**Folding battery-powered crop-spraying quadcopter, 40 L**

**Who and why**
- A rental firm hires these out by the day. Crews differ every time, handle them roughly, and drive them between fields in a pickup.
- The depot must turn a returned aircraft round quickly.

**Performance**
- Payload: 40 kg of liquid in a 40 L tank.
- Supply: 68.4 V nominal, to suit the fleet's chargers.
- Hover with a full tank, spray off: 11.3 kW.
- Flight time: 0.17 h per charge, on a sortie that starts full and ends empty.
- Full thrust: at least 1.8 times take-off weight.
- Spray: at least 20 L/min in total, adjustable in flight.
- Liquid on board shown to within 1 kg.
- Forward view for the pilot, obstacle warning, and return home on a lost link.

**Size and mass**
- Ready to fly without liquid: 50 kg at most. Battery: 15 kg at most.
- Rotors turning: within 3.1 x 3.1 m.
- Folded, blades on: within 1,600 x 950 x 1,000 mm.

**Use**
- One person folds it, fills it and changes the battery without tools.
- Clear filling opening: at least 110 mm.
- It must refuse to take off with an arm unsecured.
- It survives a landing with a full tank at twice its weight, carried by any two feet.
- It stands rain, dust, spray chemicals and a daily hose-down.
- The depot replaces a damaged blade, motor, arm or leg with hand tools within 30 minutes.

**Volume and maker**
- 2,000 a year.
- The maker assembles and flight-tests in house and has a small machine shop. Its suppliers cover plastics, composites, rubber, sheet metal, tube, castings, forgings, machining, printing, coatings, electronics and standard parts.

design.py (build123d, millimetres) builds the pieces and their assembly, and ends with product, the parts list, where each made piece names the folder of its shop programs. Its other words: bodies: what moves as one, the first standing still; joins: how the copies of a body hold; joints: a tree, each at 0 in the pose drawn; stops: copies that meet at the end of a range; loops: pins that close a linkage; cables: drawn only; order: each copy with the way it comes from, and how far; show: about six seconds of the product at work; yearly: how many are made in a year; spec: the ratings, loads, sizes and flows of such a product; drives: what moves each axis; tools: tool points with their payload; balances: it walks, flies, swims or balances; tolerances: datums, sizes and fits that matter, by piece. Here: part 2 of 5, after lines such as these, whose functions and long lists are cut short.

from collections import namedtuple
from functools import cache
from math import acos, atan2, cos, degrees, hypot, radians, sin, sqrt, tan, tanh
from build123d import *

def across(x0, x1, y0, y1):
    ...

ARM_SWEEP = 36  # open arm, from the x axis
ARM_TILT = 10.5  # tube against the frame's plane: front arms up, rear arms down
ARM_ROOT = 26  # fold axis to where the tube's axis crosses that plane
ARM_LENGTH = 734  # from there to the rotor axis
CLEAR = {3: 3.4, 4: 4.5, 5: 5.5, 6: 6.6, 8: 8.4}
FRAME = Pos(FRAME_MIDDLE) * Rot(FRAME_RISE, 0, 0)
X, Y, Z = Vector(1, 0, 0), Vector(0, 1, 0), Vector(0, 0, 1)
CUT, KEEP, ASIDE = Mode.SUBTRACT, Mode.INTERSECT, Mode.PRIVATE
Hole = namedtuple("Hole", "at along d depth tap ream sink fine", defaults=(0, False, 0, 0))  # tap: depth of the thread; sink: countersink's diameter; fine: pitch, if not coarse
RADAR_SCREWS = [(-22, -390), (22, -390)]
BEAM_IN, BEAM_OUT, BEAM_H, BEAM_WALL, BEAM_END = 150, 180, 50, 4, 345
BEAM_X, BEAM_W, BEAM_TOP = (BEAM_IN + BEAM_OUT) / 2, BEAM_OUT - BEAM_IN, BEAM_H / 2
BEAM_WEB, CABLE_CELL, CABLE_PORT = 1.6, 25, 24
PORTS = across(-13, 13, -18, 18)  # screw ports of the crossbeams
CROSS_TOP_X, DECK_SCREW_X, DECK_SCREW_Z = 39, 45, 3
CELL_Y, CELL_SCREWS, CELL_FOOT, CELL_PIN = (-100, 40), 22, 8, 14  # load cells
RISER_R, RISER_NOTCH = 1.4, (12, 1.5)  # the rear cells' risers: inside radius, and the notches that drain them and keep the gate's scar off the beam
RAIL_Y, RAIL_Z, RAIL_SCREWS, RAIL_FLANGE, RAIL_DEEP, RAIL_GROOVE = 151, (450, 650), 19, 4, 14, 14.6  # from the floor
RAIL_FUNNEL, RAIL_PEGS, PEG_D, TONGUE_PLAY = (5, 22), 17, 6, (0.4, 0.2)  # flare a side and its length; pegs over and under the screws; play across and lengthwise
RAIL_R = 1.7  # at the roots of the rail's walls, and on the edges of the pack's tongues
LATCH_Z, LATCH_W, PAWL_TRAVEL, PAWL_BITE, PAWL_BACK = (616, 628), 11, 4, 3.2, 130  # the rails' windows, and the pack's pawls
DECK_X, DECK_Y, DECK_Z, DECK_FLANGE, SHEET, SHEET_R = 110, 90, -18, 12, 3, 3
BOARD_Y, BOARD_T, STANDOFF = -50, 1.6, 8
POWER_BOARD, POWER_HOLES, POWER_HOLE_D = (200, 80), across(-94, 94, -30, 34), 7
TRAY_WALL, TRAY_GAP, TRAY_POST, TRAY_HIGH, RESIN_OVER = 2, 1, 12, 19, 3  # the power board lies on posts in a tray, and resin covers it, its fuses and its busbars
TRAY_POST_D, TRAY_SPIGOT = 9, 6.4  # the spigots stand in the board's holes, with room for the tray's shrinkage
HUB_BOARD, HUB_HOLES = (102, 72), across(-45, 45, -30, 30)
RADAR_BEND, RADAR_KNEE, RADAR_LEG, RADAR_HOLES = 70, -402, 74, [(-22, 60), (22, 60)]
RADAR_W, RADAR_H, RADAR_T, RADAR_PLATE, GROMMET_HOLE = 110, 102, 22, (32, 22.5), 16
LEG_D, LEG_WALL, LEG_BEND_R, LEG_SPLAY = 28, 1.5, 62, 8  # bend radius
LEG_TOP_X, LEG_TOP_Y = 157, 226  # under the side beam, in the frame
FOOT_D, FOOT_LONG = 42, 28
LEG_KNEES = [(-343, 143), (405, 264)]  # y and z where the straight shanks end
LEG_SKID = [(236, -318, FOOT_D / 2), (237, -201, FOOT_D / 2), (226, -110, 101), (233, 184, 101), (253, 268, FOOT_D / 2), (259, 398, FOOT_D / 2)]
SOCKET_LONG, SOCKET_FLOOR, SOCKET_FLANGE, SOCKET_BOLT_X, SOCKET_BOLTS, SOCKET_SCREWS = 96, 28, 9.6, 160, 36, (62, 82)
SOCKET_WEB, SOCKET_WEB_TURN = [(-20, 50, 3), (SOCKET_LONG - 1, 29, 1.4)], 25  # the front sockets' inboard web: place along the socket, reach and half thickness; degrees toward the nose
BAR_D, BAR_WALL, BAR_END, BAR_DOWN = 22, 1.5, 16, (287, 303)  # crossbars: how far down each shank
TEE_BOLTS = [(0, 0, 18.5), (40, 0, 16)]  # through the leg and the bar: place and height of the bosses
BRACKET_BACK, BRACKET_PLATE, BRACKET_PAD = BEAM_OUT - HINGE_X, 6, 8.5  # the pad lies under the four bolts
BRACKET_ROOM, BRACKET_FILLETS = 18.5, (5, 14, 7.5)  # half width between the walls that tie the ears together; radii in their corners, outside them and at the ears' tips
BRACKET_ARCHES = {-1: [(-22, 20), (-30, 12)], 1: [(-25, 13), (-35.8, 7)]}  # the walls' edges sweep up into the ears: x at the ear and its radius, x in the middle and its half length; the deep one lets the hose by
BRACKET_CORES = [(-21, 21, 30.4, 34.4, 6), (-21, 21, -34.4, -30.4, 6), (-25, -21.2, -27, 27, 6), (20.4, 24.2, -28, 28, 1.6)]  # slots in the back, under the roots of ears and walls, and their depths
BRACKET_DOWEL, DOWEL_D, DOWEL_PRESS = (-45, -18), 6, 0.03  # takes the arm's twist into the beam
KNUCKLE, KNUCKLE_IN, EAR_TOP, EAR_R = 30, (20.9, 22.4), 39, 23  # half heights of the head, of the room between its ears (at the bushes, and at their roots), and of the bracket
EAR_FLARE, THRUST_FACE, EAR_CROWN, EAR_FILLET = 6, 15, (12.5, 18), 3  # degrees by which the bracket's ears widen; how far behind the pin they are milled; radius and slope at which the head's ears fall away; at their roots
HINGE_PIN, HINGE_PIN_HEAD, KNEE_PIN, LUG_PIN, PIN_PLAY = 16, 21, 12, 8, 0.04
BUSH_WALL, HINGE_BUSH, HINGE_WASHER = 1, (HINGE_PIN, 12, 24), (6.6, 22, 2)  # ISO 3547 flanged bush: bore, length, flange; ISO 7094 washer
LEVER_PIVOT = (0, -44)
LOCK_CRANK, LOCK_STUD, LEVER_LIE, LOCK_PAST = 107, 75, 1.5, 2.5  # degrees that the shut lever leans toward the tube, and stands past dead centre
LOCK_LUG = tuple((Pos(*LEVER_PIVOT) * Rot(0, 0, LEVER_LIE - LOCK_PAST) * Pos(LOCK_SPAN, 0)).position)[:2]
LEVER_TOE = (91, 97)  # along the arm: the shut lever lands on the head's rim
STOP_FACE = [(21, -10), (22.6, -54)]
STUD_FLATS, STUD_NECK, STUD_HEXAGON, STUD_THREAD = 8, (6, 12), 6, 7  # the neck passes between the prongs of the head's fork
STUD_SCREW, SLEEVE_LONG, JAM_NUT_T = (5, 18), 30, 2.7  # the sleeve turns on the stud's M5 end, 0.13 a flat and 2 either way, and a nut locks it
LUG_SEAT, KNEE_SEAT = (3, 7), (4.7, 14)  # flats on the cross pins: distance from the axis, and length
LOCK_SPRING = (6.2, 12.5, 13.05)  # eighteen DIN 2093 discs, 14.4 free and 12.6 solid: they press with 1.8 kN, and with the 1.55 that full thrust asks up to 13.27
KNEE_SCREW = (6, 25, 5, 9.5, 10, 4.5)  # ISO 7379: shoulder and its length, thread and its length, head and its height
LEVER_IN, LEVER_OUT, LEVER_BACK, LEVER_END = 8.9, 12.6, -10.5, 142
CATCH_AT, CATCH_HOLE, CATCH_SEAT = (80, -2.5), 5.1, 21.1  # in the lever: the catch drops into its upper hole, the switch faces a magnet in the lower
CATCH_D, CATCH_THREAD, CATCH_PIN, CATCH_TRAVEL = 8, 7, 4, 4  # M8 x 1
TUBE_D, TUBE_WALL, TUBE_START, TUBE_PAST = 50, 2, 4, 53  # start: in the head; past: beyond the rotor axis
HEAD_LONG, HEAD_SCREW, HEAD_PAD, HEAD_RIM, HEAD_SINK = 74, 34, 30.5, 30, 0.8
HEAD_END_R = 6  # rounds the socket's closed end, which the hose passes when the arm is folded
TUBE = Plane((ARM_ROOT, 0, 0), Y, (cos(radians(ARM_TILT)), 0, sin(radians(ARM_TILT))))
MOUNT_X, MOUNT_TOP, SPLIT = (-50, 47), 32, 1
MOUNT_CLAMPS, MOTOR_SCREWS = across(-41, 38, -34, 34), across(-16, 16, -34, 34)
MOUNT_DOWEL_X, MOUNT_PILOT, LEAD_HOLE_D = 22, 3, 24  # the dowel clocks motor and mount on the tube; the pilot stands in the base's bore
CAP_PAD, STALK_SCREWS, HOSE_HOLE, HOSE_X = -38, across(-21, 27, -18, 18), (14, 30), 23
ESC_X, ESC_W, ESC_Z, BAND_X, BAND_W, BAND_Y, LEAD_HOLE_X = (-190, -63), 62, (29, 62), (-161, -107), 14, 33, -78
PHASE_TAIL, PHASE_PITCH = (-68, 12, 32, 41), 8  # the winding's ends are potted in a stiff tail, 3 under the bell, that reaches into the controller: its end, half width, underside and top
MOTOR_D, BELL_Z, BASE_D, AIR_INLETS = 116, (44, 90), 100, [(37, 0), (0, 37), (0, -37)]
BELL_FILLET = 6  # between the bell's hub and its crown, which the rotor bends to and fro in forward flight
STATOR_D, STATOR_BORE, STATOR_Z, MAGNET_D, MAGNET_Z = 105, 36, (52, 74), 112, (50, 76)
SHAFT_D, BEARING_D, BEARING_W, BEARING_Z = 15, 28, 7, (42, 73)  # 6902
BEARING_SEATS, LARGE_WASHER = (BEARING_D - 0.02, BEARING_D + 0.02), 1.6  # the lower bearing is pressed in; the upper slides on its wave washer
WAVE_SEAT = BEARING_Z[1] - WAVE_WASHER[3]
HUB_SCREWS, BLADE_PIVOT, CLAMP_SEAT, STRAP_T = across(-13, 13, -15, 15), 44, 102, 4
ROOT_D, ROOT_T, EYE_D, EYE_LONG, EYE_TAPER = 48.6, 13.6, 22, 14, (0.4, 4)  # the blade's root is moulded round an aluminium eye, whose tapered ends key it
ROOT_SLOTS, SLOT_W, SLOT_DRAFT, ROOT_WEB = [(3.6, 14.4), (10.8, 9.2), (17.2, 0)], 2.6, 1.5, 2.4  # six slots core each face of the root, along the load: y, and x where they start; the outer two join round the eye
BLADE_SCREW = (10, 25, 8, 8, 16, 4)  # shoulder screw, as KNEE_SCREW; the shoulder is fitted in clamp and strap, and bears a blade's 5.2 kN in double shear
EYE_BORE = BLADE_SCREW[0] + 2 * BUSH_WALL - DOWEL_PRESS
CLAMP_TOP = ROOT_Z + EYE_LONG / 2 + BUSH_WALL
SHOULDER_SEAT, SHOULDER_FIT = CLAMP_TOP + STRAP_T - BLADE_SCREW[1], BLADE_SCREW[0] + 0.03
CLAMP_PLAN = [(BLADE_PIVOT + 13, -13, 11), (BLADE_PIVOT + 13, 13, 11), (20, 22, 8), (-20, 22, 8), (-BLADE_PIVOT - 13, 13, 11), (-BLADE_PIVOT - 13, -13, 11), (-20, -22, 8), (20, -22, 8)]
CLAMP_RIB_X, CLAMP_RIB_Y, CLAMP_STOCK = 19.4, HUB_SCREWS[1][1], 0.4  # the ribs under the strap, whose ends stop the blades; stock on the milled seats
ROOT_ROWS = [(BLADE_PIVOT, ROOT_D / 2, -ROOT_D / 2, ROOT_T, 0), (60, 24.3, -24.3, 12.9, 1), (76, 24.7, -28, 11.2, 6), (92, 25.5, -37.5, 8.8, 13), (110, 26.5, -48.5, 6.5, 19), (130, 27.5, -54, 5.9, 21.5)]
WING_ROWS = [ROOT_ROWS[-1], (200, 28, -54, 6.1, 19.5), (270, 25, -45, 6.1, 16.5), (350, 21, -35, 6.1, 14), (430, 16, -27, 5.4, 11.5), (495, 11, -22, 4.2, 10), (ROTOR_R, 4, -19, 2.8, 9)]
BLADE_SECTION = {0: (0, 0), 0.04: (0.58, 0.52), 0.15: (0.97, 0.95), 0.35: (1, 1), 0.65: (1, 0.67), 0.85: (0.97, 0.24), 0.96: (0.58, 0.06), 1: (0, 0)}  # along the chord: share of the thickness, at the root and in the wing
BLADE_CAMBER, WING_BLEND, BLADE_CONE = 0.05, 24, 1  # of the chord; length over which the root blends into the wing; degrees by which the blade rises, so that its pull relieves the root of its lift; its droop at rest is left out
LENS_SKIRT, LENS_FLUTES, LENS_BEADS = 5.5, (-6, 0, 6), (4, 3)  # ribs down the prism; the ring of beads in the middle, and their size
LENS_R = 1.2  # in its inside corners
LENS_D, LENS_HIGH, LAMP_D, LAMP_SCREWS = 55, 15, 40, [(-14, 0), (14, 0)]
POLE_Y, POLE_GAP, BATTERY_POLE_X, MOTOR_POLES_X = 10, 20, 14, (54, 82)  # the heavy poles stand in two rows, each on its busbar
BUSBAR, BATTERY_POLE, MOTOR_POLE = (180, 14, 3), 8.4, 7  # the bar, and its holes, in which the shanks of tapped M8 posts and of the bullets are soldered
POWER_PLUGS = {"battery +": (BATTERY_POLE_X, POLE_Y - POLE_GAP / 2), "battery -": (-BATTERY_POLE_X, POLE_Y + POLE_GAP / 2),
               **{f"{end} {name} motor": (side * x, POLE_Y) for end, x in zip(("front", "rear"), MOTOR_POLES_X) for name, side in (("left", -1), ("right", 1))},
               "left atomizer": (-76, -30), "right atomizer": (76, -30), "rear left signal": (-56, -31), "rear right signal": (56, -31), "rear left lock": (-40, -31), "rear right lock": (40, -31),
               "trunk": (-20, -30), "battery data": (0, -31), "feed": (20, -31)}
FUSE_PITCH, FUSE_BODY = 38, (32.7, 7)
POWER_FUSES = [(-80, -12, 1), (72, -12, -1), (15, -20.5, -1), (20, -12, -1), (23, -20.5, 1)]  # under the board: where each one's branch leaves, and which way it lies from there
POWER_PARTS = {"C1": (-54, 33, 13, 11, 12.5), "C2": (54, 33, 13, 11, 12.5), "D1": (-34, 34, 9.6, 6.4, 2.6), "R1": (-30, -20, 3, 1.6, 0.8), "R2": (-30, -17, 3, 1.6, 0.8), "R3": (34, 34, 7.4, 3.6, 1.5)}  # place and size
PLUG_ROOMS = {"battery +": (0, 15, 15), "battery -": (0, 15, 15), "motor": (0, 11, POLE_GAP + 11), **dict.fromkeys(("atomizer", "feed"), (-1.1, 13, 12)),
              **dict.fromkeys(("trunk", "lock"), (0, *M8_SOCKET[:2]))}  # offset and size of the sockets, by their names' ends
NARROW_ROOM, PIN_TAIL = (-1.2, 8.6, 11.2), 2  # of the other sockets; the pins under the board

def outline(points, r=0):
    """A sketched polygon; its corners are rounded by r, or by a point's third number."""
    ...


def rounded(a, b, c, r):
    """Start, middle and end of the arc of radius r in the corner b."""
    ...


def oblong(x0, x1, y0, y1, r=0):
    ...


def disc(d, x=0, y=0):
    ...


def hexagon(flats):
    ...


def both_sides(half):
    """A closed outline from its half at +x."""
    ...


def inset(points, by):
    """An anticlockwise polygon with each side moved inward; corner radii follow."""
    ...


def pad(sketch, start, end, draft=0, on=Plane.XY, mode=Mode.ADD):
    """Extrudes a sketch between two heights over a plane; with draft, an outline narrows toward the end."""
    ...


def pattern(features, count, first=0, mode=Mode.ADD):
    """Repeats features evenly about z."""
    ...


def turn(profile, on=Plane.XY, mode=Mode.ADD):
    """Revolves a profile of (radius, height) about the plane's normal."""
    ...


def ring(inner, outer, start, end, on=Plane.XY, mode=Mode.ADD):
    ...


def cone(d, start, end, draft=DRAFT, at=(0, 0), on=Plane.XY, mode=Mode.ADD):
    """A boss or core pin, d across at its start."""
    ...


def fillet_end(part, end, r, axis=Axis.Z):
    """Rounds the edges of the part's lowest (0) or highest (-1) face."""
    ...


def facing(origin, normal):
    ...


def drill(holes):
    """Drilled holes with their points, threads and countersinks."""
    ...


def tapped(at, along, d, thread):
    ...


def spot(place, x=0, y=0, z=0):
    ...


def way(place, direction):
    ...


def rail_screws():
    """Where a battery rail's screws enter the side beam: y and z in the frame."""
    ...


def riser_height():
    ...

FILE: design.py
def riser_room():
    with BuildPart() as room:
        pad(oblong(-12.2, 12.2, -24.2, 24.2, 2.2), 0, riser_height() - 3, 1)
        for y in (-CELL_SCREWS, CELL_SCREWS):
            cone(8.6, 0, riser_height(), -0.6, (0, y), mode=CUT)
            fillet(room.edges(Select.NEW).filter_by_position(Axis.Z, 2, riser_height() - 5), RISER_R + 0.2)
        fillet_end(room, -1, RISER_R)
    return room.part


def riser_notches():
    wide, deep = RISER_NOTCH
    with BuildPart() as notches:
        pad(outline(both_sides([(wide / 2 + deep, -deep), (wide / 2 - deep, deep, 1)])), -60, 60, on=Plane.YZ)
    return notches.part


def make_cell_riser():
    high = riser_height()
    with BuildPart() as riser:
        pad(oblong(-15, 15, -27, 27, 5), 0, high, 1)
        add(riser_room(), mode=CUT)
        for y in (-CELL_SCREWS, CELL_SCREWS):
            cone(CLEAR[4] + 0.4, 0, high, 0.6, (0, y), mode=CUT)
        add(riser_notches(), mode=CUT)
    return riser.part


def rail_holes():
    return [Hole((x, RAIL_FLANGE, rail_screws()[0] - RAIL_Z[0]), (0, -1, 0), CLEAR[4], RAIL_FLANGE + 1) for x in (-RAIL_SCREWS, RAIL_SCREWS)]


def rail_ridge(half):
    """The section over both walls, with the fillets at their roots."""
    foot = half + RAIL_R + 1
    return outline(both_sides([(foot, 1), (foot, RAIL_FLANGE), (half, RAIL_FLANGE, RAIL_R), (half - 0.12, RAIL_DEEP)]))


def rail_groove(half, floor):
    return outline(both_sides([(half, floor, RAIL_R), (half + 0.15, RAIL_DEEP + 1)]))


def make_battery_rail():
    """Its back is on y = 0."""
    half, (flare, lead), long, level = RAIL_GROOVE / 2, RAIL_FUNNEL, RAIL_Z[1] - RAIL_Z[0], rail_screws()[0] - RAIL_Z[0]
    with BuildPart() as rail:
        pad(oblong(-25, 25, 0, long, 3), 0, -RAIL_FLANGE, 1, Plane.XZ)
        loft([Plane.XY.offset(z) * rail_ridge(half + 3.4 + more) for z, more in ((-1, 0), (long - lead - 1, 0), (long + 1, flare))], ruled=True)
        loft([Plane.XY.offset(z) * rail_groove(half + more, floor) for z, more, floor in ((-2, 0, RAIL_FLANGE), (long - lead, 0, RAIL_FLANGE), (long + 1, flare, 1.5))],
             ruled=True, mode=CUT)  # its floor ends in a ramp for the tongue and the pawl
        pad(oblong(-30, 30, 0, long), 0, -RAIL_DEEP - 1, 1, Plane.XZ, KEEP)
        pad(oblong(-LATCH_W / 2, LATCH_W / 2, *(z - RAIL_Z[0] for z in LATCH_Z), 0.5), -RAIL_FLANGE, 0, 0.6, Plane.XZ, CUT)
        for up in (-RAIL_PEGS, RAIL_PEGS):
            cone(PEG_D - 0.1, 0, 3, 2, (0, level + up), Plane.XZ)
        drill(rail_holes())
    return rail.part


def bent_strip(first, second, angle, half):
    """Sheet that runs along -y on z = 0 (its underside), ending in a bend up through the angle at y = 0 and a second leg."""
    r, a = SHEET_R + SHEET, radians(angle)
    with BuildPart() as strip:
        pad(oblong(-half, half, -first, 0), 0, SHEET)
        revolve(Plane.XZ * oblong(-half, half, 0, SHEET), Axis((0, 0, r), X), angle)
        pad(oblong(-half, half, 0, second), 0, SHEET, on=Plane((0, r * sin(a), r - r * cos(a)), X, (0, -sin(a), cos(a))))
    return strip.part


def deck_taps():
    return [Hole((x, y + BOARD_Y, DECK_Z + SHEET), (0, 0, -1), 3, 7, 5) for x, y in POWER_HOLES + HUB_HOLES]


def make_deck():
    r = SHEET_R + SHEET
    with BuildPart() as deck:
        add(Pos(0, -r, DECK_Z) * bent_strip(DECK_Y - r, DECK_FLANGE - DECK_Z - r, 90, DECK_X))
        fillet(deck.edges().filter_by(Axis.Z).group_by(Axis.Y)[0], 6)
        drill(deck_taps() + [Hole((x, -SHEET, DECK_SCREW_Z), (0, 1, 0), CLEAR[4], SHEET + 1) for x in (-DECK_SCREW_X, DECK_SCREW_X)])
    return deck.part


def radar_leg():
    """The outer face of the radar bracket's leg, in the bracket's coordinates; y runs down the leg."""
    r, a = SHEET_R + SHEET, radians(RADAR_BEND)
    return Plane((0, r * sin(a), r - r * cos(a)), X, (0, -sin(a), cos(a)))


def make_radar_bracket():
    with BuildPart() as bracket:
        add(bent_strip(RADAR_PLATE[1], RADAR_LEG, RADAR_BEND, RADAR_PLATE[0]))
        drill([Hole((x, RADAR_KNEE - y, SHEET), (0, 0, -1), CLEAR[4], SHEET + 1) for x, y in RADAR_SCREWS])
        for x, y in RADAR_HOLES:
            pad(disc(CLEAR[4], x, y), 0, SHEET, on=radar_leg(), mode=CUT)
        pad(disc(GROMMET_HOLE, 0, RADAR_KNEE - RADAR_SCREWS[0][1]), 0, SHEET, mode=CUT)
    return bracket.part


def circuit_board(size, holes, d):
    with BuildPart() as board:
        pad(oblong(-size[0] / 2, size[0] / 2, -size[1] / 2, size[1] / 2, 3), 0, BOARD_T)
        for at in holes:
            pad(disc(d, *at), 0, BOARD_T, mode=CUT)
    return board.part


def make_power_board():
    return circuit_board(POWER_BOARD, POWER_HOLES, POWER_HOLE_D)


def busbar_holes():
    return [(BATTERY_POLE, BATTERY_POLE_X, 0), *[(MOTOR_POLE, side * x, 0) for x in MOTOR_POLES_X for side in (1, -1)]]


def busbar_plan():
    return oblong(-BUSBAR[0] / 2, BUSBAR[0] / 2, -BUSBAR[1] / 2, BUSBAR[1] / 2, 2)


def make_busbar():
    with BuildPart() as bar:
        pad(busbar_plan(), 0, BUSBAR[2])
        for hole in busbar_holes():
            pad(disc(*hole), 0, BUSBAR[2], mode=CUT)
    return bar.part


def busbar_places():
    """In the power board's coordinates."""
    return [Pos(0, POLE_Y) * Rot(0, 0, turned) * Pos(0, -POLE_GAP / 2, -BUSBAR[2]) for turned in (0, 180)]


def tray_plan(more):
    x, y = (size / 2 + TRAY_GAP + more for size in POWER_BOARD)
    return oblong(-x, x, -y, y, 4 + more)


def tray_room(high):
    with BuildPart() as room:
        pad(tray_plan(-0.15), TRAY_WALL, high, -0.7)
        pad(oblong(-BUSBAR[0] / 2 - 4, BUSBAR[0] / 2 + 4, POLE_Y - 0.85, POLE_Y + 0.85, 0.5), TRAY_WALL, TRAY_POST, 0.7, mode=CUT)  # parts the two bars
        for at in POWER_HOLES:  # the screws pass inside the posts, out of the resin
            cone(TRAY_POST_D, TRAY_WALL, TRAY_POST, 0.7, at, mode=CUT)
            cone(TRAY_SPIGOT, TRAY_POST, TRAY_HIGH, 0.7, at, mode=CUT)
        fillet_end(room, 0, TRAY_WALL / 2)
    return room.part


def make_power_tray():
    with BuildPart() as tray:
        pad(tray_plan(TRAY_WALL), 0, TRAY_HIGH, -0.7)
        add(tray_room(TRAY_HIGH), mode=CUT)
        for at in POWER_HOLES:
            cone(3.8, 0, TRAY_HIGH, 0.6, at, mode=CUT)
    return tray.part


def make_potting():
    """In the tray's coordinates. The room of each part on the board is a plain box"""
    board, rooms = Plane.XY.offset(TRAY_POST), [(x, y, long, wide, 0, BOARD_T + high) for x, y, long, wide, high in POWER_PARTS.values()]
    rooms += [(x + side * FUSE_PITCH / 2, y, FUSE_PITCH + 3.4, FUSE_BODY[1], -FUSE_BODY[1] - 0.2, BOARD_T + 1.2) for x, y, side in POWER_FUSES]
    for name, (x, y) in POWER_PLUGS.items():
        shift, long, wide = next((room for end, room in PLUG_ROOMS.items() if name.endswith(end)), NARROW_ROOM)
        rooms.append((x + shift, y, long, wide, -PIN_TAIL, TRAY_HIGH))
    with BuildPart() as resin:
        add(tray_room(TRAY_POST + BOARD_T + RESIN_OVER))
        add([board * part for part in (make_power_board(), *[place * make_busbar() for place in busbar_places()])], mode=CUT)
        for x, y, long, wide, low, high in rooms:
            pad(oblong(x - long / 2 - 0.1, x + long / 2 + 0.1, y - wide / 2 - 0.1, y + wide / 2 + 0.1), low, high, on=board, mode=CUT)
    return resin.part


def make_hub_board():
    return circuit_board(HUB_BOARD, HUB_HOLES, 3.2)


# ---- Landing gear
def shank(end, side=1):
    """Top and bottom of a leg's straight shank; end is 0 in front and 1 behind."""
    top = spot(FRAME, side * LEG_TOP_X, (2 * end - 1) * LEG_TOP_Y, -BEAM_TOP)
    y, z = LEG_KNEES[end]
    return top, Vector(top.X + side * hypot(y - top.Y, z - top.Z) * tan(radians(LEG_SPLAY)), y, z)


def shank_plane(end, side=1):
    """At the top of a shank: z runs down it, and x points outward."""
    top, knee = shank(end, side)
    down = (knee - top).normalized()
    return Plane(top, X * side - down * (down.X * side), down)


def leg_corners(side):
    ends = [shank_plane(end, side).from_local_coords((0, 0, SOCKET_FLOOR)) for end in (0, 1)]
    return [ends[0], shank(0, side)[1], *[Vector(side * x, y, z) for x, y, z in LEG_SKID], shank(1, side)[1], ends[1]]


def leg_bends(side):
    """Start, middle and end of each bend."""
    corners = leg_corners(side)
    return [rounded(*corner, LEG_BEND_R) for corner in zip(corners, corners[1:], corners[2:])]


def leg_holes(side):
    mouths = [(p.from_local_coords((0, 0, z)), p.x_dir) for p in (shank_plane(0, side), shank_plane(1, side)) for z in SOCKET_SCREWS]
    mouths += [(p.origin, p.z_dir) for p in (tee_plane(0, side), tee_plane(1, side))]
    return [Hole(tuple(middle + out * (LEG_D / 2)), tuple(-out), CLEAR[4], LEG_D + 1) for middle, out in mouths]


def leg(side):
    corners = leg_corners(side)
    with BuildPart() as tube:
        with BuildLine() as path:
            last = corners[0]
            for bend in leg_bends(side):
                Line(last, bend[0])
                ThreePointArc(*bend)
                last = bend[2]
            Line(last, corners[-1])
        with BuildSketch(shank_plane(0, side).offset(SOCKET_FLOOR)):
            Circle(LEG_D / 2)
            Circle(LEG_D / 2 - LEG_WALL, mode=CUT)
        sweep(path=path.wire())
        drill(leg_holes(side))
    return tube.part


def make_left_leg():
    return leg(1)


def make_right_leg():
    return leg(-1)


def socket_seat(end, side):
    """The side beam's underside at the bolts, seen from a leg socket; its normal points down."""
    return Plane(shank_plane(end, side).location.inverse() * FRAME * Pos(side * SOCKET_BOLT_X, (2 * end - 1) * LEG_TOP_Y, -BEAM_TOP) * Rot(0, 180, 0))


def socket_radius(z):
    return 21 - z * tan(radians(1))


@cache
def socket_casting(end, side):
    seat = socket_seat(end, side)
    foot = [(13, -SOCKET_BOLTS - 9), (21, 0), (13, SOCKET_BOLTS + 9)]
    with BuildPart() as socket:
        cone(2 * socket_radius(-20), -20, SOCKET_LONG, 1)
        loft([seat * outline(inset(both_sides(foot), -1.5), 7), Pos(0, 0, SOCKET_FLANGE / seat.z_dir.Z) * (seat * outline(inset(both_sides(foot), -1), 6.5))], ruled=True)
        if end == 0:
            loft([Pos(0, 0, z) * Rot(0, 0, -side * SOCKET_WEB_TURN) * oblong(-reach, 0, -half, half, 1) for z, reach, half in SOCKET_WEB], ruled=True)
        pad(disc(300), 0, -80, on=seat, mode=CUT)
        cone(LEG_D - 0.5, SOCKET_LONG, SOCKET_FLOOR + 0.4, 0.8, mode=CUT)
        cone(LEG_D + 6.5, -20, SOCKET_FLOOR - 4, 1.5, mode=CUT)
    return socket.part


def socket_holes(end, side):
    seat = socket_seat(end, side)
    return ([Hole(tuple(seat.from_local_coords((0, y, 0))), tuple(seat.z_dir), 6, SOCKET_FLANGE + 4, SOCKET_FLANGE + 2) for y in (-SOCKET_BOLTS, SOCKET_BOLTS)]
            + [Hole((socket_radius(z) - 0.2, 0, z), (-1, 0, 0), CLEAR[4], 10, sink=9) for z in SOCKET_SCREWS] + [Hole((-LEG_D / 2 + 1, 0, z), (-1, 0, 0), 4, 11, 9) for z in SOCKET_SCREWS])


def leg_socket(end, side):
    with BuildPart() as socket:
        add(socket_casting(end, side))
        turn([(0, SOCKET_FLOOR), (LEG_D / 2 + 0.05, SOCKET_FLOOR), (LEG_D / 2 + 0.05, SOCKET_LONG - 0.5), (LEG_D / 2 + 0.55, SOCKET_LONG), (0, SOCKET_LONG)], mode=CUT)
        drill(socket_holes(end, side))
    return socket.part


def make_front_left_leg_socket():
    return leg_socket(0, 1)


def make_front_right_leg_socket():
    return leg_socket(0, -1)


def make_rear_left_leg_socket():
    return leg_socket(1, 1)


def make_rear_right_leg_socket():
    return leg_socket(1, -1)


def tee_plane(end, side):
    """Where a crossbar meets a leg: x runs along the bar, y up the leg's plane."""
    p = shank_plane(end, side)
    return Plane(p.from_local_coords((0, 0, BAR_DOWN[end])), -X * side, (X * side).cross(p.z_dir))


def bar_half(end):
    return tee_plane(end, 1).origin.X - BAR_END


def bar_holes(end):
    return [Hole((side * (bar_half(end) + BAR_END - TEE_BOLTS[1][0]), 0, BAR_D / 2), (0, 0, -1), CLEAR[4], BAR_D + 1) for side in (1, -1)]


def crossbar(end):
    with BuildPart() as bar:
        ring(BAR_D - 2 * BAR_WALL, BAR_D, -bar_half(end), bar_half(end), Plane.YZ)
        drill(bar_holes(end))
    return bar.part


def make_front_crossbar():
    return crossbar(0)


def make_rear_crossbar():
    return crossbar(1)


def tee_rooms(more=0.0):
    """The leg and the bar, as they lie in a tee."""
    leaning = facing((0, 0, 0), (sin(radians(LEG_SPLAY)), cos(radians(LEG_SPLAY)), 0))
    with BuildPart() as rooms:
        cone(LEG_D + 2 * more, -60, 60, 0, on=leaning)
        cone(BAR_D + 2 * more, 0, 100, 0, on=Plane.YZ)
    return rooms.part


def tee_half(side):
    leaning = facing((0, 0, 0), (sin(radians(LEG_SPLAY)), cos(radians(LEG_SPLAY)), 0))
    with BuildPart() as tee:
        turn([(0, -27), (LEG_D / 2 + 3, -25), (LEG_D / 2 + 3, 25), (0, 27)], leaning)
        turn([(0, 0), (BAR_D / 2 + 3, 0), (BAR_D / 2 + 3, 54), (0, 56)], Plane.YZ)
        pad(outline([(8, 22), (20, 21), (36, 12.5), (36, -12.5), (14, -25), (2, -23)]), 0, side * 2.6, 2)  # gusset
        for x, y, high in TEE_BOLTS:
            cone(10.5, 0, side * high, 2, (x, y))
        pad(oblong(-80, 100, -80, 80), side * 0.6, -side * 40, mode=CUT)
        add(tee_rooms(), mode=CUT)
        for x, y, high in TEE_BOLTS:
            pad(disc(CLEAR[4], x, y), 0, side * high, mode=CUT)
    return tee.part


def make_outer_tee_half():
    return tee_half(1)


def make_inner_tee_half():
    return tee_half(-1)


def make_foot():
    r, half = FOOT_D / 2, FOOT_LONG / 2
    with BuildPart() as foot:
        turn([(LEG_D / 2 - 0.35, -half), (r - 2, -half), (r, -half + 4, 2), (r, half - 4, 2), (r - 2, half), (LEG_D / 2 - 0.35, half)])
        for side in (1, -1):  # the ear on top, with its seam; its screw is left out
            pad(outline([(r - 3, side * 0.6), (r + 7, side * 0.6), (r + 7, side * 4, 2), (r - 3, side * 6)]), 4 - half, half - 4)
    return foot.part


# ---- Arm hinge
def swept(u, v):
    """A point of the open arm's plan, in the bracket's."""
    return tuple(spot(Rot(0, 0, -ARM_SWEEP), u, v))[:2]


def stop_point(v):
    """On the bracket's lug, which the head's fork meets."""
    (u0, v0), (u1, v1) = STOP_FACE
    return u0 + (u1 - u0) * (v - v0) / (v1 - v0) - PIN_PLAY / 2, v


def ear_plan(r, x, angle):
    """An ear, round about the origin, that widens by the angle toward x."""
    apex = r / sin(radians(angle))
    half = (apex + abs(x)) * tan(radians(angle))
    return outline([(x, -half), (-apex * x / abs(x), 0, r), (x, half)])


def fork_height(x):
    """Half the room between the bracket's ears, as cast."""
    return KNUCKLE + 0.7 + (x - THRUST_FACE) * tan(radians(0.9))

@cache
def bracket_casting():
    front, half, floor = BRACKET_BACK + BRACKET_PLATE, EAR_TOP + 0.9, BRACKET_BACK + BRACKET_PAD
    lug = [(front - 1, -57), swept(*stop_point(-52)), swept(*stop_point(-38)), (-21, -28), (-31, -28), (-31, -25), (front - 1, -25)]
    tip = EAR_R + 1
    with BuildPart() as bracket:
        ends = [(x, (EAR_R - x * sin(radians(EAR_FLARE))) / cos(radians(EAR_FLARE)), high, r) for x, high, r in ((front - 1, EAR_TOP + 0.5, BRACKET_FILLETS[1]), (tip, EAR_TOP - 0.3, BRACKET_FILLETS[2]))]
        loft([Plane.YZ.offset(x) * oblong(-wide, wide, -high, high, r) for x, wide, high, r in ends], ruled=True)
        pad(ear_plan(EAR_R - 0.2, front - 1, EAR_FLARE + 12), -50, 50, mode=KEEP)
        pad(outline([(-59, -half, 1.5), (28, -half, BRACKET_FILLETS[1]), (28, half, BRACKET_FILLETS[1]), (-59, half, 1.5)]), BRACKET_BACK, front, 2, Plane.YZ)
        loft([Plane.YZ.offset(x) * oblong(-wide, wide, -fork_height(x), fork_height(x), BRACKET_FILLETS[0]) for x, wide in ((floor, BRACKET_ROOM), (tip, BRACKET_ROOM + 1.2))], ruled=True, mode=CUT)
        for side, ((start, r), (x, z)) in BRACKET_ARCHES.items():
            arch = [(tip, fork_height(tip)), (start, fork_height(start), r), (x, z, 25)]
            pad(outline([*arch, *[(p[0], -p[1], *p[2:]) for p in arch[::-1]]]), 0, -side * 40, on=Plane.XZ, mode=CUT)
        for side in (1, -1):
            section = [(front - 1, 2.8), (0, 3.5), (0, 8.1), (front - 1, 8.7)]
            add(pad(outline(lug), -50, 50, mode=ASIDE) & pad(outline([(x, side * z) for x, z in section]), -70, 70, on=Plane.XZ, mode=ASIDE))
        cone(CABLE_PORT + 0.6, BRACKET_BACK, floor, 2, on=Plane.YZ, mode=CUT)
        for at in PORTS:
            cone(CLEAR[6] + 0.6, BRACKET_BACK, floor, 2, at, Plane.YZ, CUT)
        for *slot, deep in BRACKET_CORES:
            pad(oblong(*slot, 1.2), BRACKET_BACK, BRACKET_BACK + deep, 3, Plane.YZ, CUT)
    return bracket.part


def bracket_holes():
    face, tight = BRACKET_BACK + BRACKET_PLATE, DOWEL_D - DOWEL_PRESS
    return [Hole((0, 0, EAR_TOP), (0, 0, -1), HINGE_PIN, 2 * EAR_TOP + 3, ream=True, sink=HINGE_PIN + 1), Hole((*swept(*LEVER_PIVOT), 9), (0, 0, -1), tight, 20, ream=True),
            Hole((face, *BRACKET_DOWEL), (-1, 0, 0), tight, 9, ream=True)]


def make_hinge_bracket():
    gap = KNUCKLE + BUSH_WALL + 0.05
    with BuildPart() as bracket:
        add(bracket_casting())
        pad(oblong(-THRUST_FACE, 25, -30, 30), -gap, gap, mode=CUT)
        drill(bracket_holes())
    return bracket.part


def make_port_grommet():
    """Lines the cable port through the bracket and the beam's wall; the underside of its flange is on z = 0."""
    r, bore, long = CABLE_PORT / 2, CABLE_PORT / 2 - 1.2, BRACKET_PAD + BEAM_WALL
    with BuildPart() as grommet:
        turn([(bore, -long), (r + 0.25, -long), (r + 0.3, 0), (r + 3, 0), (r + 3, 2), (bore + 1, 2), (bore, 1)])
    return grommet.part


def tube_plane(rise):
    return Plane(TUBE.origin, Y, (TUBE.z_dir.X, 0, rise * TUBE.z_dir.Z))


def screw_plane(rise):
    """On the tube's axis; z runs along the cross screw, which lies level in the open arm and so sets the rotor axis."""
    tube, plumb = tube_plane(rise), way((FRAME * Rot(0, 90 - 90 * rise, -ARM_SWEEP)).inverse(), Z * rise)
    return Plane(tube.from_local_coords((0, 0, HEAD_SCREW)), tube.z_dir, plumb.cross(tube.z_dir))


def shut_lever():
    return Pos(*LEVER_PIVOT) * Rot(0, 0, LEVER_LIE)


def head_core(rise):
    """The slide that forms the socket and its cable hole."""
    with BuildPart() as core:
        turn([(0, -9), (16.5, -9), (17, TUBE_START - 1.5), (24.1, TUBE_START - 1.5, 0.8), (24.8, HEAD_LONG + 2), (26, HEAD_LONG + 90), (0, HEAD_LONG + 90)], tube_plane(rise))
    return core.part


def ear_fillet(rise, side):
    """The blend between an ear's inner face and the end of the socket."""
    sections = []
    for y, end, sunk, deep in ((-EAR_R, -0.8, 0.7, 6), (0, -1.8, 0.15, 9), (EAR_R, -0.8, 0.7, 6)):
        z, foot = KNUCKLE_IN[1] + sunk, KNUCKLE_IN[1] - 9
        x0, x1 = (ARM_ROOT + end - side * rise * high * tan(radians(ARM_TILT)) for high in (z, foot))
        sections.append(Plane.XZ.offset(-y) * outline([(x0 - 7, side * z), (x0, side * z, EAR_FILLET), (x1, side * foot), (x1 + deep, side * foot), (x0 + deep, side * (z + 2)), (x0 - 7, side * (z + 2))]))
    return loft(sections, ruled=True, mode=ASIDE)


def head_ear(side):
    """It is thickest at its bush, and falls away toward its rim, where the bracket's walls pass."""
    (flat, slope), (inner, root), wide = EAR_CROWN, KNUCKLE_IN, EAR_R + 2
    crown = [(flat, KNUCKLE + 0.2), (wide, KNUCKLE + 0.2 - (wide - flat) * tan(radians(slope)))]
    with BuildPart() as ear:
        profile = lambda thinner: [(-wide, inner + thinner), (10, inner + thinner), (21, root + thinner), (43, root + thinner), (43, KNUCKLE - 4 - 2 * thinner), (14, KNUCKLE + 2 - 2 * thinner), (-wide, KNUCKLE + 2)]
        loft([Plane.XZ.offset(-y) * outline([(x, side * z) for x, z in profile(thinner)]) for y, thinner in ((-wide, 0.5), (0, 0), (wide, 0.5))], ruled=True)
        pad(outline(ear_plan(EAR_R, 32, 0.5).corners + [(39, -14), (42, 0), (39, 14)]), -50, 50, mode=KEEP)
        pad(outline([(y, side * z) for y, z in both_sides([(0, KNUCKLE + 0.4), *crown, (wide, 0)])]), -30, 50, on=Plane.YZ, mode=KEEP)
        rim = turn([(r, side * (z + 0.05)) for r, z in (*crown, (wide, 40), (flat, 40))], mode=ASIDE)
        add(rim & pad(oblong(-wide, 0, -wide, wide), -50, 50, mode=ASIDE), mode=CUT)
    return ear.part


@cache
def head_casting(rise):
    (u, v), (x, y, _) = LOCK_LUG, spot(shut_lever(), *CATCH_AT)
    fork = outline([STOP_FACE[0], STOP_FACE[1], (u + 7.5, v - 8.5, 6), (u + 9, -37, 8), (u + 24, -26), (u + 24, STOP_FACE[0][1])])
    cheek = outline([(x - 9.5, 0), (x - 8.1, y - 8.1, 7.9), (x + 8.1, y - 8.1, 7.9), (x + 9.5, 0)])
    with BuildPart() as head:
        turn([(0, -3.5), (30.5, -1.5, HEAD_END_R), (30.5, 24), (28.6, 40), (28.6, HEAD_LONG - 10), (HEAD_RIM, HEAD_LONG - 8), (HEAD_RIM, HEAD_LONG - 2), (0, HEAD_LONG + 1)], tube_plane(rise))
        for side in (1, -1):
            add([head_ear(side), ear_fillet(rise, side)])
            for plan, section in ((fork, [(-9, 3.3), (-55.5, 4.1), (-55.5, 8.1), (-9, 8.9)]), (cheek, [(0, 13.2), (-53, 14.15), (-53, 20.85), (0, 21.8)])):
                add(pad(plan, -50, 50, mode=ASIDE) & pad(outline([(y, side * z) for y, z in section]), -20, 100, on=Plane.YZ, mode=ASIDE))
            cone(20, side * 20, side * HEAD_PAD, 10, on=screw_plane(rise))
        add(head_core(rise), mode=CUT)
    return head.part


def head_holes(rise):
    cross, seat, (x, y, _) = screw_plane(rise), HINGE_PIN + 2 * BUSH_WALL - DOWEL_PRESS, spot(shut_lever(), *CATCH_AT)
    holes = [Hole((0, 0, side * KNUCKLE), (0, 0, -side), seat, 15, ream=True, sink=HINGE_PIN + 3.5) for side in (1, -1)]
    holes += [Hole((x, y, side * CATCH_SEAT), (0, 0, -side), CATCH_D, 12, 10, fine=1) for side in (1, -1)]
    return holes + [Hole((*LOCK_LUG, 9), (0, 0, -1), LUG_PIN, 20, ream=True), Hole(tuple(cross.offset(-HEAD_PAD).origin), tuple(cross.z_dir), CLEAR[5], 9, sink=11.2 + 2 * HEAD_SINK),
                    Hole(tuple(cross.offset(HEAD_PAD).origin), tuple(-cross.z_dir), 5, 11, 8.5)]


def arm_head(rise):
    r = TUBE_D / 2 + 0.08
    with BuildPart() as head:
        add(head_casting(rise))
        for side in (1, -1):
            seat = [(-40, KNUCKLE), (EAR_R + 5, KNUCKLE, 6.99), (EAR_R + 5, KNUCKLE + 14, 6.99), (-40, KNUCKLE + 14)]
            pad(outline([(x, side * z, *r) for x, z, *r in seat]), -30, 30, on=Plane.XZ, mode=CUT)
        turn([(0, TUBE_START), (r, TUBE_START), (r, HEAD_LONG - 2.5), (r + 2.5, HEAD_LONG), (0, HEAD_LONG + 2)], tube_plane(rise), CUT)
        drill(head_holes(rise))
    return head.part


def make_left_arm_head():
    return arm_head(1)


def make_right_arm_head():
    return arm_head(-1)


def pin_length():
    return 2 * EAR_TOP + 0.3


def make_hinge_pin():
    """The underside of its head is on z = 0."""
    r, head, long = (HINGE_PIN - PIN_PLAY) / 2, HINGE_PIN_HEAD / 2, pin_length()
    with BuildPart() as pin:
        turn([(0, -long), (r - 0.8, -long), (r, -long + 0.8), (r, 0), (head, 0), (head, 2.5), (head - 0.5, 3), (0, 3)])
        drill([tapped((0, 0, -long), (0, 0, 1), 6, 14)])
    return pin.part


def lever_room():
    with BuildPart() as room:
        pad(outline([(-12, -LEVER_IN), (20, -LEVER_IN - 0.5), (20, LEVER_IN + 0.5), (-12, LEVER_IN)]), -30, 170, on=Plane.YZ)
    return room.part


def lever_plan():
    toe = [tuple(spot(shut_lever().inverse(), u, -HEAD_RIM - 0.02))[:2] for u in LEVER_TOE[::-1]]
    return outline([(-8.5, 0), (-7, -8, 5), (30, LEVER_BACK), (LEVER_END - 3, LEVER_BACK, 3), (LEVER_END, 0), (LEVER_END - 4, 2, 4), (LOCK_CRANK + 8, 10, 6), *toe, (LEVER_TOE[0] - 4, 8), (-7, 8, 5)])


@cache
def lever_casting():
    with BuildPart() as lever:
        pad(lever_plan(), -20, 20)
        pad(outline([(-11, -LEVER_OUT + 0.25), (0, -LEVER_OUT), (13, -LEVER_OUT + 0.25), (13, LEVER_OUT - 0.25), (0, LEVER_OUT), (-11, LEVER_OUT - 0.25)]), -20, 170, on=Plane.YZ, mode=KEEP)
        webs = [pad(outline([(a, LEVER_BACK), (b, LEVER_BACK), (b - 0.4, LEVER_BACK + 3.3), (a + 0.4, LEVER_BACK + 3.3)]), -10, 10, mode=ASIDE) for a, b in ((46, LOCK_CRANK - 20), (LOCK_CRANK + 14, LEVER_END - 7))]
        add(lever_room() - webs, mode=CUT)
        for side in (1, -1):  # ramps that lift the catch as the lever shuts
            pad(outline([(1, side * (LEVER_OUT + 0.4)), (8.5, side * 9.8), (8.5, side * (LEVER_OUT + 0.4))]), CATCH_AT[0] - 6, CATCH_AT[0] + 6, on=Plane.YZ, mode=CUT)
    return lever.part


def lever_holes():
    return [Hole((0, 0, 13), (0, 0, -1), DOWEL_D + 0.03, 28, ream=True), Hole((LOCK_CRANK, 0, 13), (0, 0, -1), KNEE_PIN, 28, ream=True), Hole((*CATCH_AT, 13), (0, 0, -1), CATCH_HOLE, 28)]


def make_lock_lever():
    with BuildPart() as lever:
        add(lever_casting())
        drill(lever_holes())
    return lever.part


CROSS_PINS = {"long": (KNEE_PIN, 25, KNEE_SEAT, Hole((KNEE_PIN / 2, 0, 0), (-1, 0, 0), KNEE_SCREW[0] + 0.1, 14)), "short": (LUG_PIN, 16, LUG_SEAT, Hole((LUG_PIN / 2, 0, 0), (-1, 0, 0), 4, 12, 10))}


def cross_pin(d, long, flat, hole):
    """Its flat looks toward +x."""
    r = (d - PIN_PLAY) / 2
    with BuildPart() as pin:
        turn([(0, -long / 2), (r - 0.4, -long / 2), (r, 0.4 - long / 2), (r, long / 2 - 0.4), (r - 0.4, long / 2), (0, long / 2)])
        drill([hole])
        pad(oblong(flat[0], d, -d, d), -flat[1] / 2, flat[1] / 2, mode=CUT)
    return pin.part


def make_long_lock_pin():
    return cross_pin(*CROSS_PINS["long"])


def make_short_lock_pin():
    return cross_pin(*CROSS_PINS["short"])


def link_length():
    """Of stud and sleeve together, from the short pin's flat to the springs."""
    return LOCK_STUD - LUG_SEAT[0] - LOCK_SPRING[2] - KNEE_SEAT[0]


def stud_shoulder():
    return STUD_NECK[1] + STUD_HEXAGON


def make_lock_stud():
    """Its shoulder on the short pin is on z = 0, and its M4 end points down."""
    r, neck, screw, low, top = STUD_NECK[0] / 2, STUD_NECK[1], STUD_SCREW[0] / 2, stud_shoulder(), stud_shoulder() + STUD_SCREW[1]
    with BuildPart() as stud:
        pad(hexagon(STUD_FLATS), neck, low)
        turn([(0, -STUD_THREAD), (1.5, -STUD_THREAD), (2, 0.5 - STUD_THREAD), (2, -1.5), (1.5, -1.5), (1.5, 0), (r, 0), (r, neck), (0, neck)])
        turn([(0, low), (screw - 0.55, low), (screw - 0.55, low + 1.5), (screw, low + 1.5), (screw, top - 0.5), (screw - 0.5, top), (0, top)])
    return stud.part


def make_arm_tube():
    """Along x, with the rotor axis at the origin."""
    with BuildPart() as tube:
        ring(TUBE_D - 2 * TUBE_WALL, TUBE_D, TUBE_START - ARM_LENGTH, TUBE_PAST, Plane.YZ)
        pad(disc(CLEAR[5], HEAD_SCREW - ARM_LENGTH), -30, 30, on=Plane.XZ, mode=CUT)
        pad(disc(LEAD_HOLE_D, LEAD_HOLE_X), 0, 30, mode=CUT)
        pad(disc(DOWEL_D + 0.1, MOUNT_DOWEL_X), 0, 30, mode=CUT)
        pad(disc(HOSE_HOLE[1], HOSE_HOLE[0]), 0, -30, mode=CUT)
    return tube.part


def make_lead_grommet():
    """Lines the hole under the speed controller, which presses it on the tube; in the tube's coordinates, about that hole."""
    r, low, top = LEAD_HOLE_D / 2, TUBE_D / 2 - 6, ESC_Z[0] + 0.4
    with BuildPart() as grommet:
        turn([(r - 2, low), (r + 4, low), (r + 3.7, top), (r - 2, top)])
        add(tube_room(), mode=CUT)
        turn([(r - 1.2, low), (r - 0.3, low), (r + 0.2, low + 1), (r + 0.2, top), (r - 2, top), (r - 2, low + 1)])
    return grommet.part


# ---- Arm end
def tube_room(more=0.0):
    with BuildPart() as room:
        cone(TUBE_D + 2 * more, -300, 200, 0, on=Plane.YZ)
    return room.part


def barrel(x0, x1, r):
    """A sleeve round the tube, whose ends are coned for draft."""
    turn([(0, x0 - 1.5), (r, x0, 0.8), (r, x1, 0.8), (0, x1 + 1.5)], Plane.YZ)


def half_clamp(side):
    """Leaves the half on that side of the split, bored for the tube."""
    pad(oblong(-300, 200, -80, 80), side * SPLIT, -side * 60, mode=CUT)
    add(tube_room(), mode=CUT)


@cache
def mount_casting():
    with BuildPart() as mount:
        barrel(MOUNT_X[0] + 1, MOUNT_X[1] - 1.5, 29)
        pad(oblong(MOUNT_X[0] + 2, MOUNT_X[1] - 2, -40.5, 40.5, 6), 0, 6, 2)
        for x in {x for x, y in MOTOR_SCREWS}:
            pad(oblong(x - 2.4, x + 2.4, -33, 33), 0, MOUNT_TOP, 1.2)
        for at in MOTOR_SCREWS:
            cone(13.4, 0, MOUNT_TOP, 1.2, at)
            cone(CLEAR[5], 0, MOUNT_TOP, -1.1, at, mode=CUT)  # narrowest under the screw's head
        for at in MOUNT_CLAMPS:
            cone(11, 0, 11, 2, at)
            cone(3.9, 11, 0, 1.5, at, mode=CUT)  # cored for the drill
        cone(12, 20, MOUNT_TOP, 2, (MOUNT_DOWEL_X, 0))
        cone(BEARING_D + 0.4, 20, MOUNT_TOP + MOUNT_PILOT, 1.2)
        cone(BEARING_D - 5, MOUNT_TOP + MOUNT_PILOT, MOUNT_TOP - 2.5, 3, mode=CUT)
        half_clamp(1)
    return mount.part


def mount_holes():
    return [Hole((*at, SPLIT), (0, 0, 1), 5, 14, 12) for at in MOUNT_CLAMPS] + [Hole((MOUNT_DOWEL_X, 0, MOUNT_TOP), (0, 0, -1), DOWEL_D - DOWEL_PRESS, 10, ream=True, sink=DOWEL_D + 0.6)]


def make_motor_mount():
    with BuildPart() as mount:
        add(mount_casting())
        drill(mount_holes())
    return mount.part


@cache
def mount_cap_casting():
    (x0, y0), (x1, y1) = STALK_SCREWS[0], STALK_SCREWS[-1]
    with BuildPart() as cap:
        pad(oblong(x0 - 6, x1 + 6, y0 - 6, y1 + 6, 6), 0, CAP_PAD, 1.5)
        pad(oblong(x0 - 2.5, x1 + 2.7, y0 - 2.5, y1 + 2.5, 2.5), CAP_PAD, -10, 1.5, mode=CUT)
        for at in STALK_SCREWS:
            cone(8.4, CAP_PAD, -10, -1.5, at)
            cone(3.1, CAP_PAD, CAP_PAD + 12, 1.5, at, mode=CUT)  # cored for the drill
        barrel(MOUNT_X[0] + 1, MOUNT_X[1] - 1.5, 28.5)
        for x in {x for x, y in MOUNT_CLAMPS}:
            barrel(x - 3.5, x + 3.5, 30.3)
            pad(oblong(x - 6, x + 6, -40.5, 40.5, 5), 0, -7, 2)
        half_clamp(-1)
        cone(HOSE_HOLE[1] - 1, -15, CAP_PAD, -2, (HOSE_HOLE[0], 0), mode=CUT)
        for at in MOUNT_CLAMPS:
            cone(CLEAR[5] + 0.5, 0, -7, 2.5, at, mode=CUT)
    return cap.part


def mount_cap_holes():
    return [tapped((*at, CAP_PAD), (0, 0, 1), 4, 10) for at in STALK_SCREWS]


def make_mount_cap():
    with BuildPart() as cap:
        add(mount_cap_casting())
        drill(mount_cap_holes())
    return cap.part


def make_controller_saddle():
    with BuildPart() as saddle:
        barrel(BAND_X[0] - BAND_W / 2, BAND_X[1] + BAND_W / 2, 28)
        for x in BAND_X:
            pad(oblong(x - 1.8, x + 1.8, -BAND_Y, BAND_Y), 0, ESC_Z[0], 0.8)
        for side in (1, -1):
            pad(oblong(*BAND_X, side * (BAND_Y - 1.6), side * (BAND_Y + 1.8)), 0, ESC_Z[0], 0.8)
            pad(oblong(*BAND_X, side * 24, side * BAND_Y), 0, 4, 1)
        for at in across(*BAND_X, -BAND_Y, BAND_Y):
            cone(10.5, 0, ESC_Z[0], 0.8, at)
            cone(5.2, 0, ESC_Z[0], 0.6, at, mode=CUT)
        half_clamp(1)
    return saddle.part


def make_controller_band():
    with BuildPart() as band:
        barrel(-BAND_W / 2, BAND_W / 2, 28.5)
        pad(oblong(-6, 6, -BAND_Y - 6, BAND_Y + 6, 5), 0, -5, 2)
        half_clamp(-1)
        for y in (-BAND_Y, BAND_Y):
            pad(disc(CLEAR[4], 0, y), 0, -5, mode=CUT)
    return band.part


@cache
def base_casting():
    z, top, r, seat = MOUNT_TOP, BEARING_Z[1] + BEARING_W, BASE_D / 2, BEARING_D / 2
    with BuildPart() as base:
        turn([(seat - 0.25, z), (r, z), (r - 0.3, z + 10), (r - 2.8, z + 10), (r - 3.2, z + 3.5, 1.5), (20.4, z + 3.5, 1.5), (20, STATOR_Z[0] + 0.5), (STATOR_BORE / 2 + 0.8, STATOR_Z[0] + 0.5),
              (STATOR_BORE / 2 + 0.3, top), (seat - 0.3, top), (seat - 0.6, WAVE_SEAT + 0.5), (12.2, WAVE_SEAT + 0.5), (12.8, BEARING_Z[0] + BEARING_W - 0.5), (seat - 0.75, BEARING_Z[0] + BEARING_W - 0.5)])
        for at in MOTOR_SCREWS:
            cone(11.5, z + 1, z + 11, 2, at)
            cone(3.6, z, z + 8, 1.5, at, mode=CUT)
        cone(10.5, z + 1, z + 8, 2, (MOUNT_DOWEL_X, 0))
        for at in AIR_INLETS:
            cone(16, z, z + 4, 3, at, mode=CUT)
        pad(oblong(-r - 6, -29, -PHASE_TAIL[1] - 0.5, PHASE_TAIL[1] + 0.5, 4), z, z + 10, -2, mode=CUT)  # the winding's tail, and the fourth inlet
    return base.part


def base_holes():
    return [Hole((*at, MOUNT_TOP), (0, 0, 1), 5, 14, 12.7) for at in MOTOR_SCREWS] + [Hole((MOUNT_DOWEL_X, 0, MOUNT_TOP), (0, 0, 1), DOWEL_D + 0.1, 4.5, sink=DOWEL_D + 1)]


def make_motor_base():
    top, (seat, slide) = BEARING_Z[1] + BEARING_W, (d / 2 for d in BEARING_SEATS)
    with BuildPart() as base:
        add(base_casting())
        turn([(0, MOUNT_TOP), (seat + 0.5, MOUNT_TOP), (seat, MOUNT_TOP + 0.5), (seat, BEARING_Z[0] + BEARING_W), (0, BEARING_Z[0] + BEARING_W)], mode=CUT)
        turn([(0, WAVE_SEAT), (slide, WAVE_SEAT), (slide, top - 0.5), (slide + 0.5, top), (STATOR_BORE / 2 - 0.53, top), (STATOR_BORE / 2 - 0.03, top - 0.5), (STATOR_BORE / 2 - 0.03, STATOR_Z[0]),
              (24, STATOR_Z[0]), (24, top + 2), (0, top + 2)], mode=CUT)
        drill(base_holes())
    return base.part


@cache
def bell_casting():
    r, (rim, top), seat, hub = MOTOR_D / 2, BELL_Z, MAGNET_D / 2, BEARING_Z[1] + BEARING_W
    with BuildPart() as bell:
        turn([(seat - 0.25, rim), (r + 0.4, rim), (r - 0.2, top - 4, 2), (r - 5, top, 2), (SHAFT_D / 2 + 0.6, top), (SHAFT_D / 2 - 0.7, top - 1.3), (SHAFT_D / 2 - 0.3, hub - 0.5), (9.5, hub - 0.5), (11.5, top - 3.5, BELL_FILLET),
              (r - 6.5, top - 3.5, 1.5), (seat - 1.8, top - 6.5, 1.5), (seat - 1.6, MAGNET_Z[1] - 0.5), (seat - 0.9, MAGNET_Z[1] - 0.5)])
        for at in HUB_SCREWS:
            cone(9.5, top - 1, hub + 1, 3, at)
        pattern(pad(oblong(27, seat - 1, -1.3, 1.3), top - 3, hub + 1.5, 3, mode=ASIDE), 10)  # fan ribs
        pattern(pad(oblong(42, 50, -7, 7, 3), top - 4, top + 0.5, 4, mode=ASIDE), 10, 18, CUT)
    return bell.part


def bell_holes():
    return [Hole((*at, BELL_Z[1]), (0, 0, -1), 4, 12, 10.5) for at in HUB_SCREWS]


def make_motor_bell():
    (rim, top), seat, hub, bore = BELL_Z, MAGNET_D / 2 + 0.03, BEARING_Z[1] + BEARING_W, SHAFT_D / 2 - 0.02
    with BuildPart() as bell:
        add(bell_casting())
        turn([(0, rim), (seat + 0.5, rim), (seat, rim + 0.5), (seat, MAGNET_Z[1]), (12, MAGNET_Z[1]), (12, hub), (bore, hub), (bore, top), (0, top)], mode=CUT)
        drill(bell_holes())
    return bell.part


def make_motor_shaft():
    r, end, top = SHAFT_D / 2, BEARING_Z[0] + 0.5, BELL_Z[1]
    with BuildPart() as shaft:
        turn([(0, end), (r - 0.6, end), (r, end + 0.6), (r, top), (10, top), (10, top + 2.5), (9.5, top + 3), (0, top + 3)])
        drill([tapped((0, 0, end), (0, 0, 1), 6, 13)])
    return shaft.part


@cache
def clamp_casting():
    z, seat, top = BELL_Z[1], CLAMP_SEAT + CLAMP_STOCK, CLAMP_TOP + CLAMP_STOCK
    with BuildPart() as clamp:
        pad(outline(CLAMP_PLAN), z, z + 5, 2)
        for side in (1, -1):
            cone(23, z + 1, seat, 2, (side * BLADE_PIVOT, 0))
            cone(6.2, z, seat, 2, (side * BLADE_PIVOT, 0), mode=CUT)
            pad(oblong(-CLAMP_RIB_X - 0.4, CLAMP_RIB_X + 0.4, side * CLAMP_RIB_Y - 2.5, side * CLAMP_RIB_Y + 2.5, 2), z + 1, top, 1.2)
        for at in HUB_SCREWS:
            cone(10.5, z + 1, top, 1.2, at)
            cone(5.4, z, top, 1.1, at, mode=CUT)
        cone(20.5, z, z + 5, 2, mode=CUT)  # centres on the shaft's head
    return clamp.part


def clamp_holes():
    return [Hole((x, 0, SHOULDER_SEAT), (0, 0, -1), BLADE_SCREW[2], 14, 11.5) for x in (-BLADE_PIVOT, BLADE_PIVOT)]


def make_blade_clamp():
    with BuildPart() as clamp:
        add(clamp_casting())
        pad(oblong(-25, 25, -25, 25), CLAMP_TOP, CLAMP_TOP + 1, mode=CUT)
        for x in (-BLADE_PIVOT, BLADE_PIVOT):
            pad(disc(28, x), CLAMP_SEAT, CLAMP_SEAT + 1, mode=CUT)
            pad(disc(SHOULDER_FIT, x), SHOULDER_SEAT, CLAMP_SEAT, mode=CUT)
        drill(clamp_holes())
    return clamp.part


def strap_holes():
    return [Hole((x, 0, STRAP_T), (0, 0, -1), SHOULDER_FIT, STRAP_T + 2, ream=True, sink=BLADE_SCREW[0] + 0.6) for x in (-BLADE_PIVOT, BLADE_PIVOT)]


def make_blade_strap():
    with BuildPart() as strap:
        pad(outline(CLAMP_PLAN), 0, STRAP_T)
        for at in HUB_SCREWS:
            pad(disc(CLEAR[4], *at), 0, STRAP_T, mode=CUT)
        drill(strap_holes())
    return strap.part


def wing_share(row):
    """How far the root's section has become the wing's."""
    return tanh((row[0] - BLADE_PIVOT) / WING_BLEND) ** 2


def blade_middle(row, y):
    """Height of a section's camber line."""
    r, lead, trail, thick, angle = row
    along = (y - lead) / (trail - lead)
    return (r - BLADE_PIVOT) * tan(radians(BLADE_CONE)) + wing_share(row) ** 2 * 4 * BLADE_CAMBER * (lead - trail) * along * (1 - along) + y * tan(radians(angle))


def blade_point(row, hand, along, skin):
    """A point of a section: along runs from the leading edge (0) to the trailing edge (1), skin from -1 below to 1 above."""
    r, lead, trail, thick, angle = row
    wing, (shank, foil), y = wing_share(row), BLADE_SECTION[along], lead + (trail - lead) * along
    half = ((thick - 1) * (wing * foil + (1 - wing) * shank) + 1) / 2 / cos(radians(angle))
    return Vector(r - BLADE_PIVOT, hand * y, blade_middle(row, y) + skin * half)


def blade_section(row, hand):
    stations = list(BLADE_SECTION)
    upper, lower = ([blade_point(row, hand, along, skin) for along in stations] for skin in (1, -1))
    return Face(Wire([Edge.make_spline(upper, parameters=stations), Edge.make_line(upper[-1], lower[-1]), Edge.make_spline(lower, parameters=stations).reversed(), Edge.make_line(lower[0], upper[0])]))


def blade_lofts(hand):
    return [loft([blade_section(row, hand) for row in rows], mode=ASIDE) for rows in (ROOT_ROWS, WING_ROWS)]


def root_slots(hand, face):
    """Those in the upper (1) or the lower face (-1). They fade out where the root has thinned to the wing."""
    deep, rows = 8, ROOT_ROWS[1:]
    section = lambda y, floor: [(y + side * (SLOT_W / 2 + up * tan(radians(SLOT_DRAFT))), floor + face * up) for side, up in ((-1, 0), (1, 0), (1, deep), (-1, deep))]
    with BuildPart() as slots:
        for y, start in [(side * y, start) for y, start in ROOT_SLOTS for side in (1, -1)]:
            floors = [(start, face * ROOT_WEB / 2), *[(row[0] - BLADE_PIVOT, blade_middle(row, y) + face * (4.6 if row is rows[-1] else ROOT_WEB / 2)) for row in rows if row[0] > BLADE_PIVOT + start + 5]]
            loft([Plane.YZ.offset(x) * outline(section(hand * y, floor)) for x, floor in floors], ruled=True)
            if start:
                cone(SLOT_W + 0.4, face * (ROOT_WEB / 2 - 0.3), face * deep, -SLOT_DRAFT, (start, hand * y))
        revolve(Plane.YZ * outline(section(ROOT_SLOTS[-1][0], face * ROOT_WEB / 2)), Axis.Z, 180)
    return slots.part


def eye_profile(half=EYE_LONG / 2):
    """The outside of the blade's eye, from below."""
    r, waist = EYE_D / 2, EYE_LONG / 2 - EYE_TAPER[1]
    end = r - (half - waist) * EYE_TAPER[0] / EYE_TAPER[1]
    return [(end, -half), (r, -waist), (r, waist), (end, half)]


def make_blade_eye():
    half, bore = EYE_LONG / 2, EYE_BORE / 2
    with BuildPart() as eye:
        turn([(bore, 0.5 - half), (bore + 0.5, -half), *eye_profile(), (bore + 0.5, half), (bore, half - 0.5)])
    return eye.part


def blade(hand):
    """About its pivot; hand is 1 for a rotor that turns anticlockwise from above."""
    with BuildPart() as part:
        add(blade_lofts(hand))
        revolve(blade_section(ROOT_ROWS[0], hand) & Plane.YZ * oblong(EYE_D / 4, ROOT_D, -10, 10), Axis.Z, 180)
        for face in (1, -1):
            add(root_slots(hand, face), mode=CUT)
        turn([(0, -EYE_LONG), *eye_profile(EYE_LONG), (0, EYE_LONG)], mode=CUT)
    return part.part


def make_ccw_blade():
    return blade(1)


def make_cw_blade():
    return blade(-1)


def lens_room():
    """The hollows of the dome, its skirt and its downward prism."""
    r, seat = LENS_D / 2, TUBE_D / 2 + 0.05
    with BuildPart() as room:
        pad(oblong(-10.6, 10.6, -39.6, -18, 2.6), -LENS_SKIRT, 6.6, 3)
        cone(LENS_D - 0.8, -LENS_SKIRT, 8, -0.6, mode=CUT)
        fillet([edge for edge in room.edges(Select.NEW) if -2 < edge.center().Z < 3], LENS_R + 0.3)
        fillet_end(room, -1, LENS_R)
        turn([(0, -LENS_SKIRT), (seat + 0.1, -LENS_SKIRT), (seat, 0), (seat - 1.4, 0), (seat - 1.6, 5, 2 * LENS_R), (r - 9, LENS_HIGH - 2.4, 2 * LENS_R), (0, LENS_HIGH - 2.4)])
    return room.part
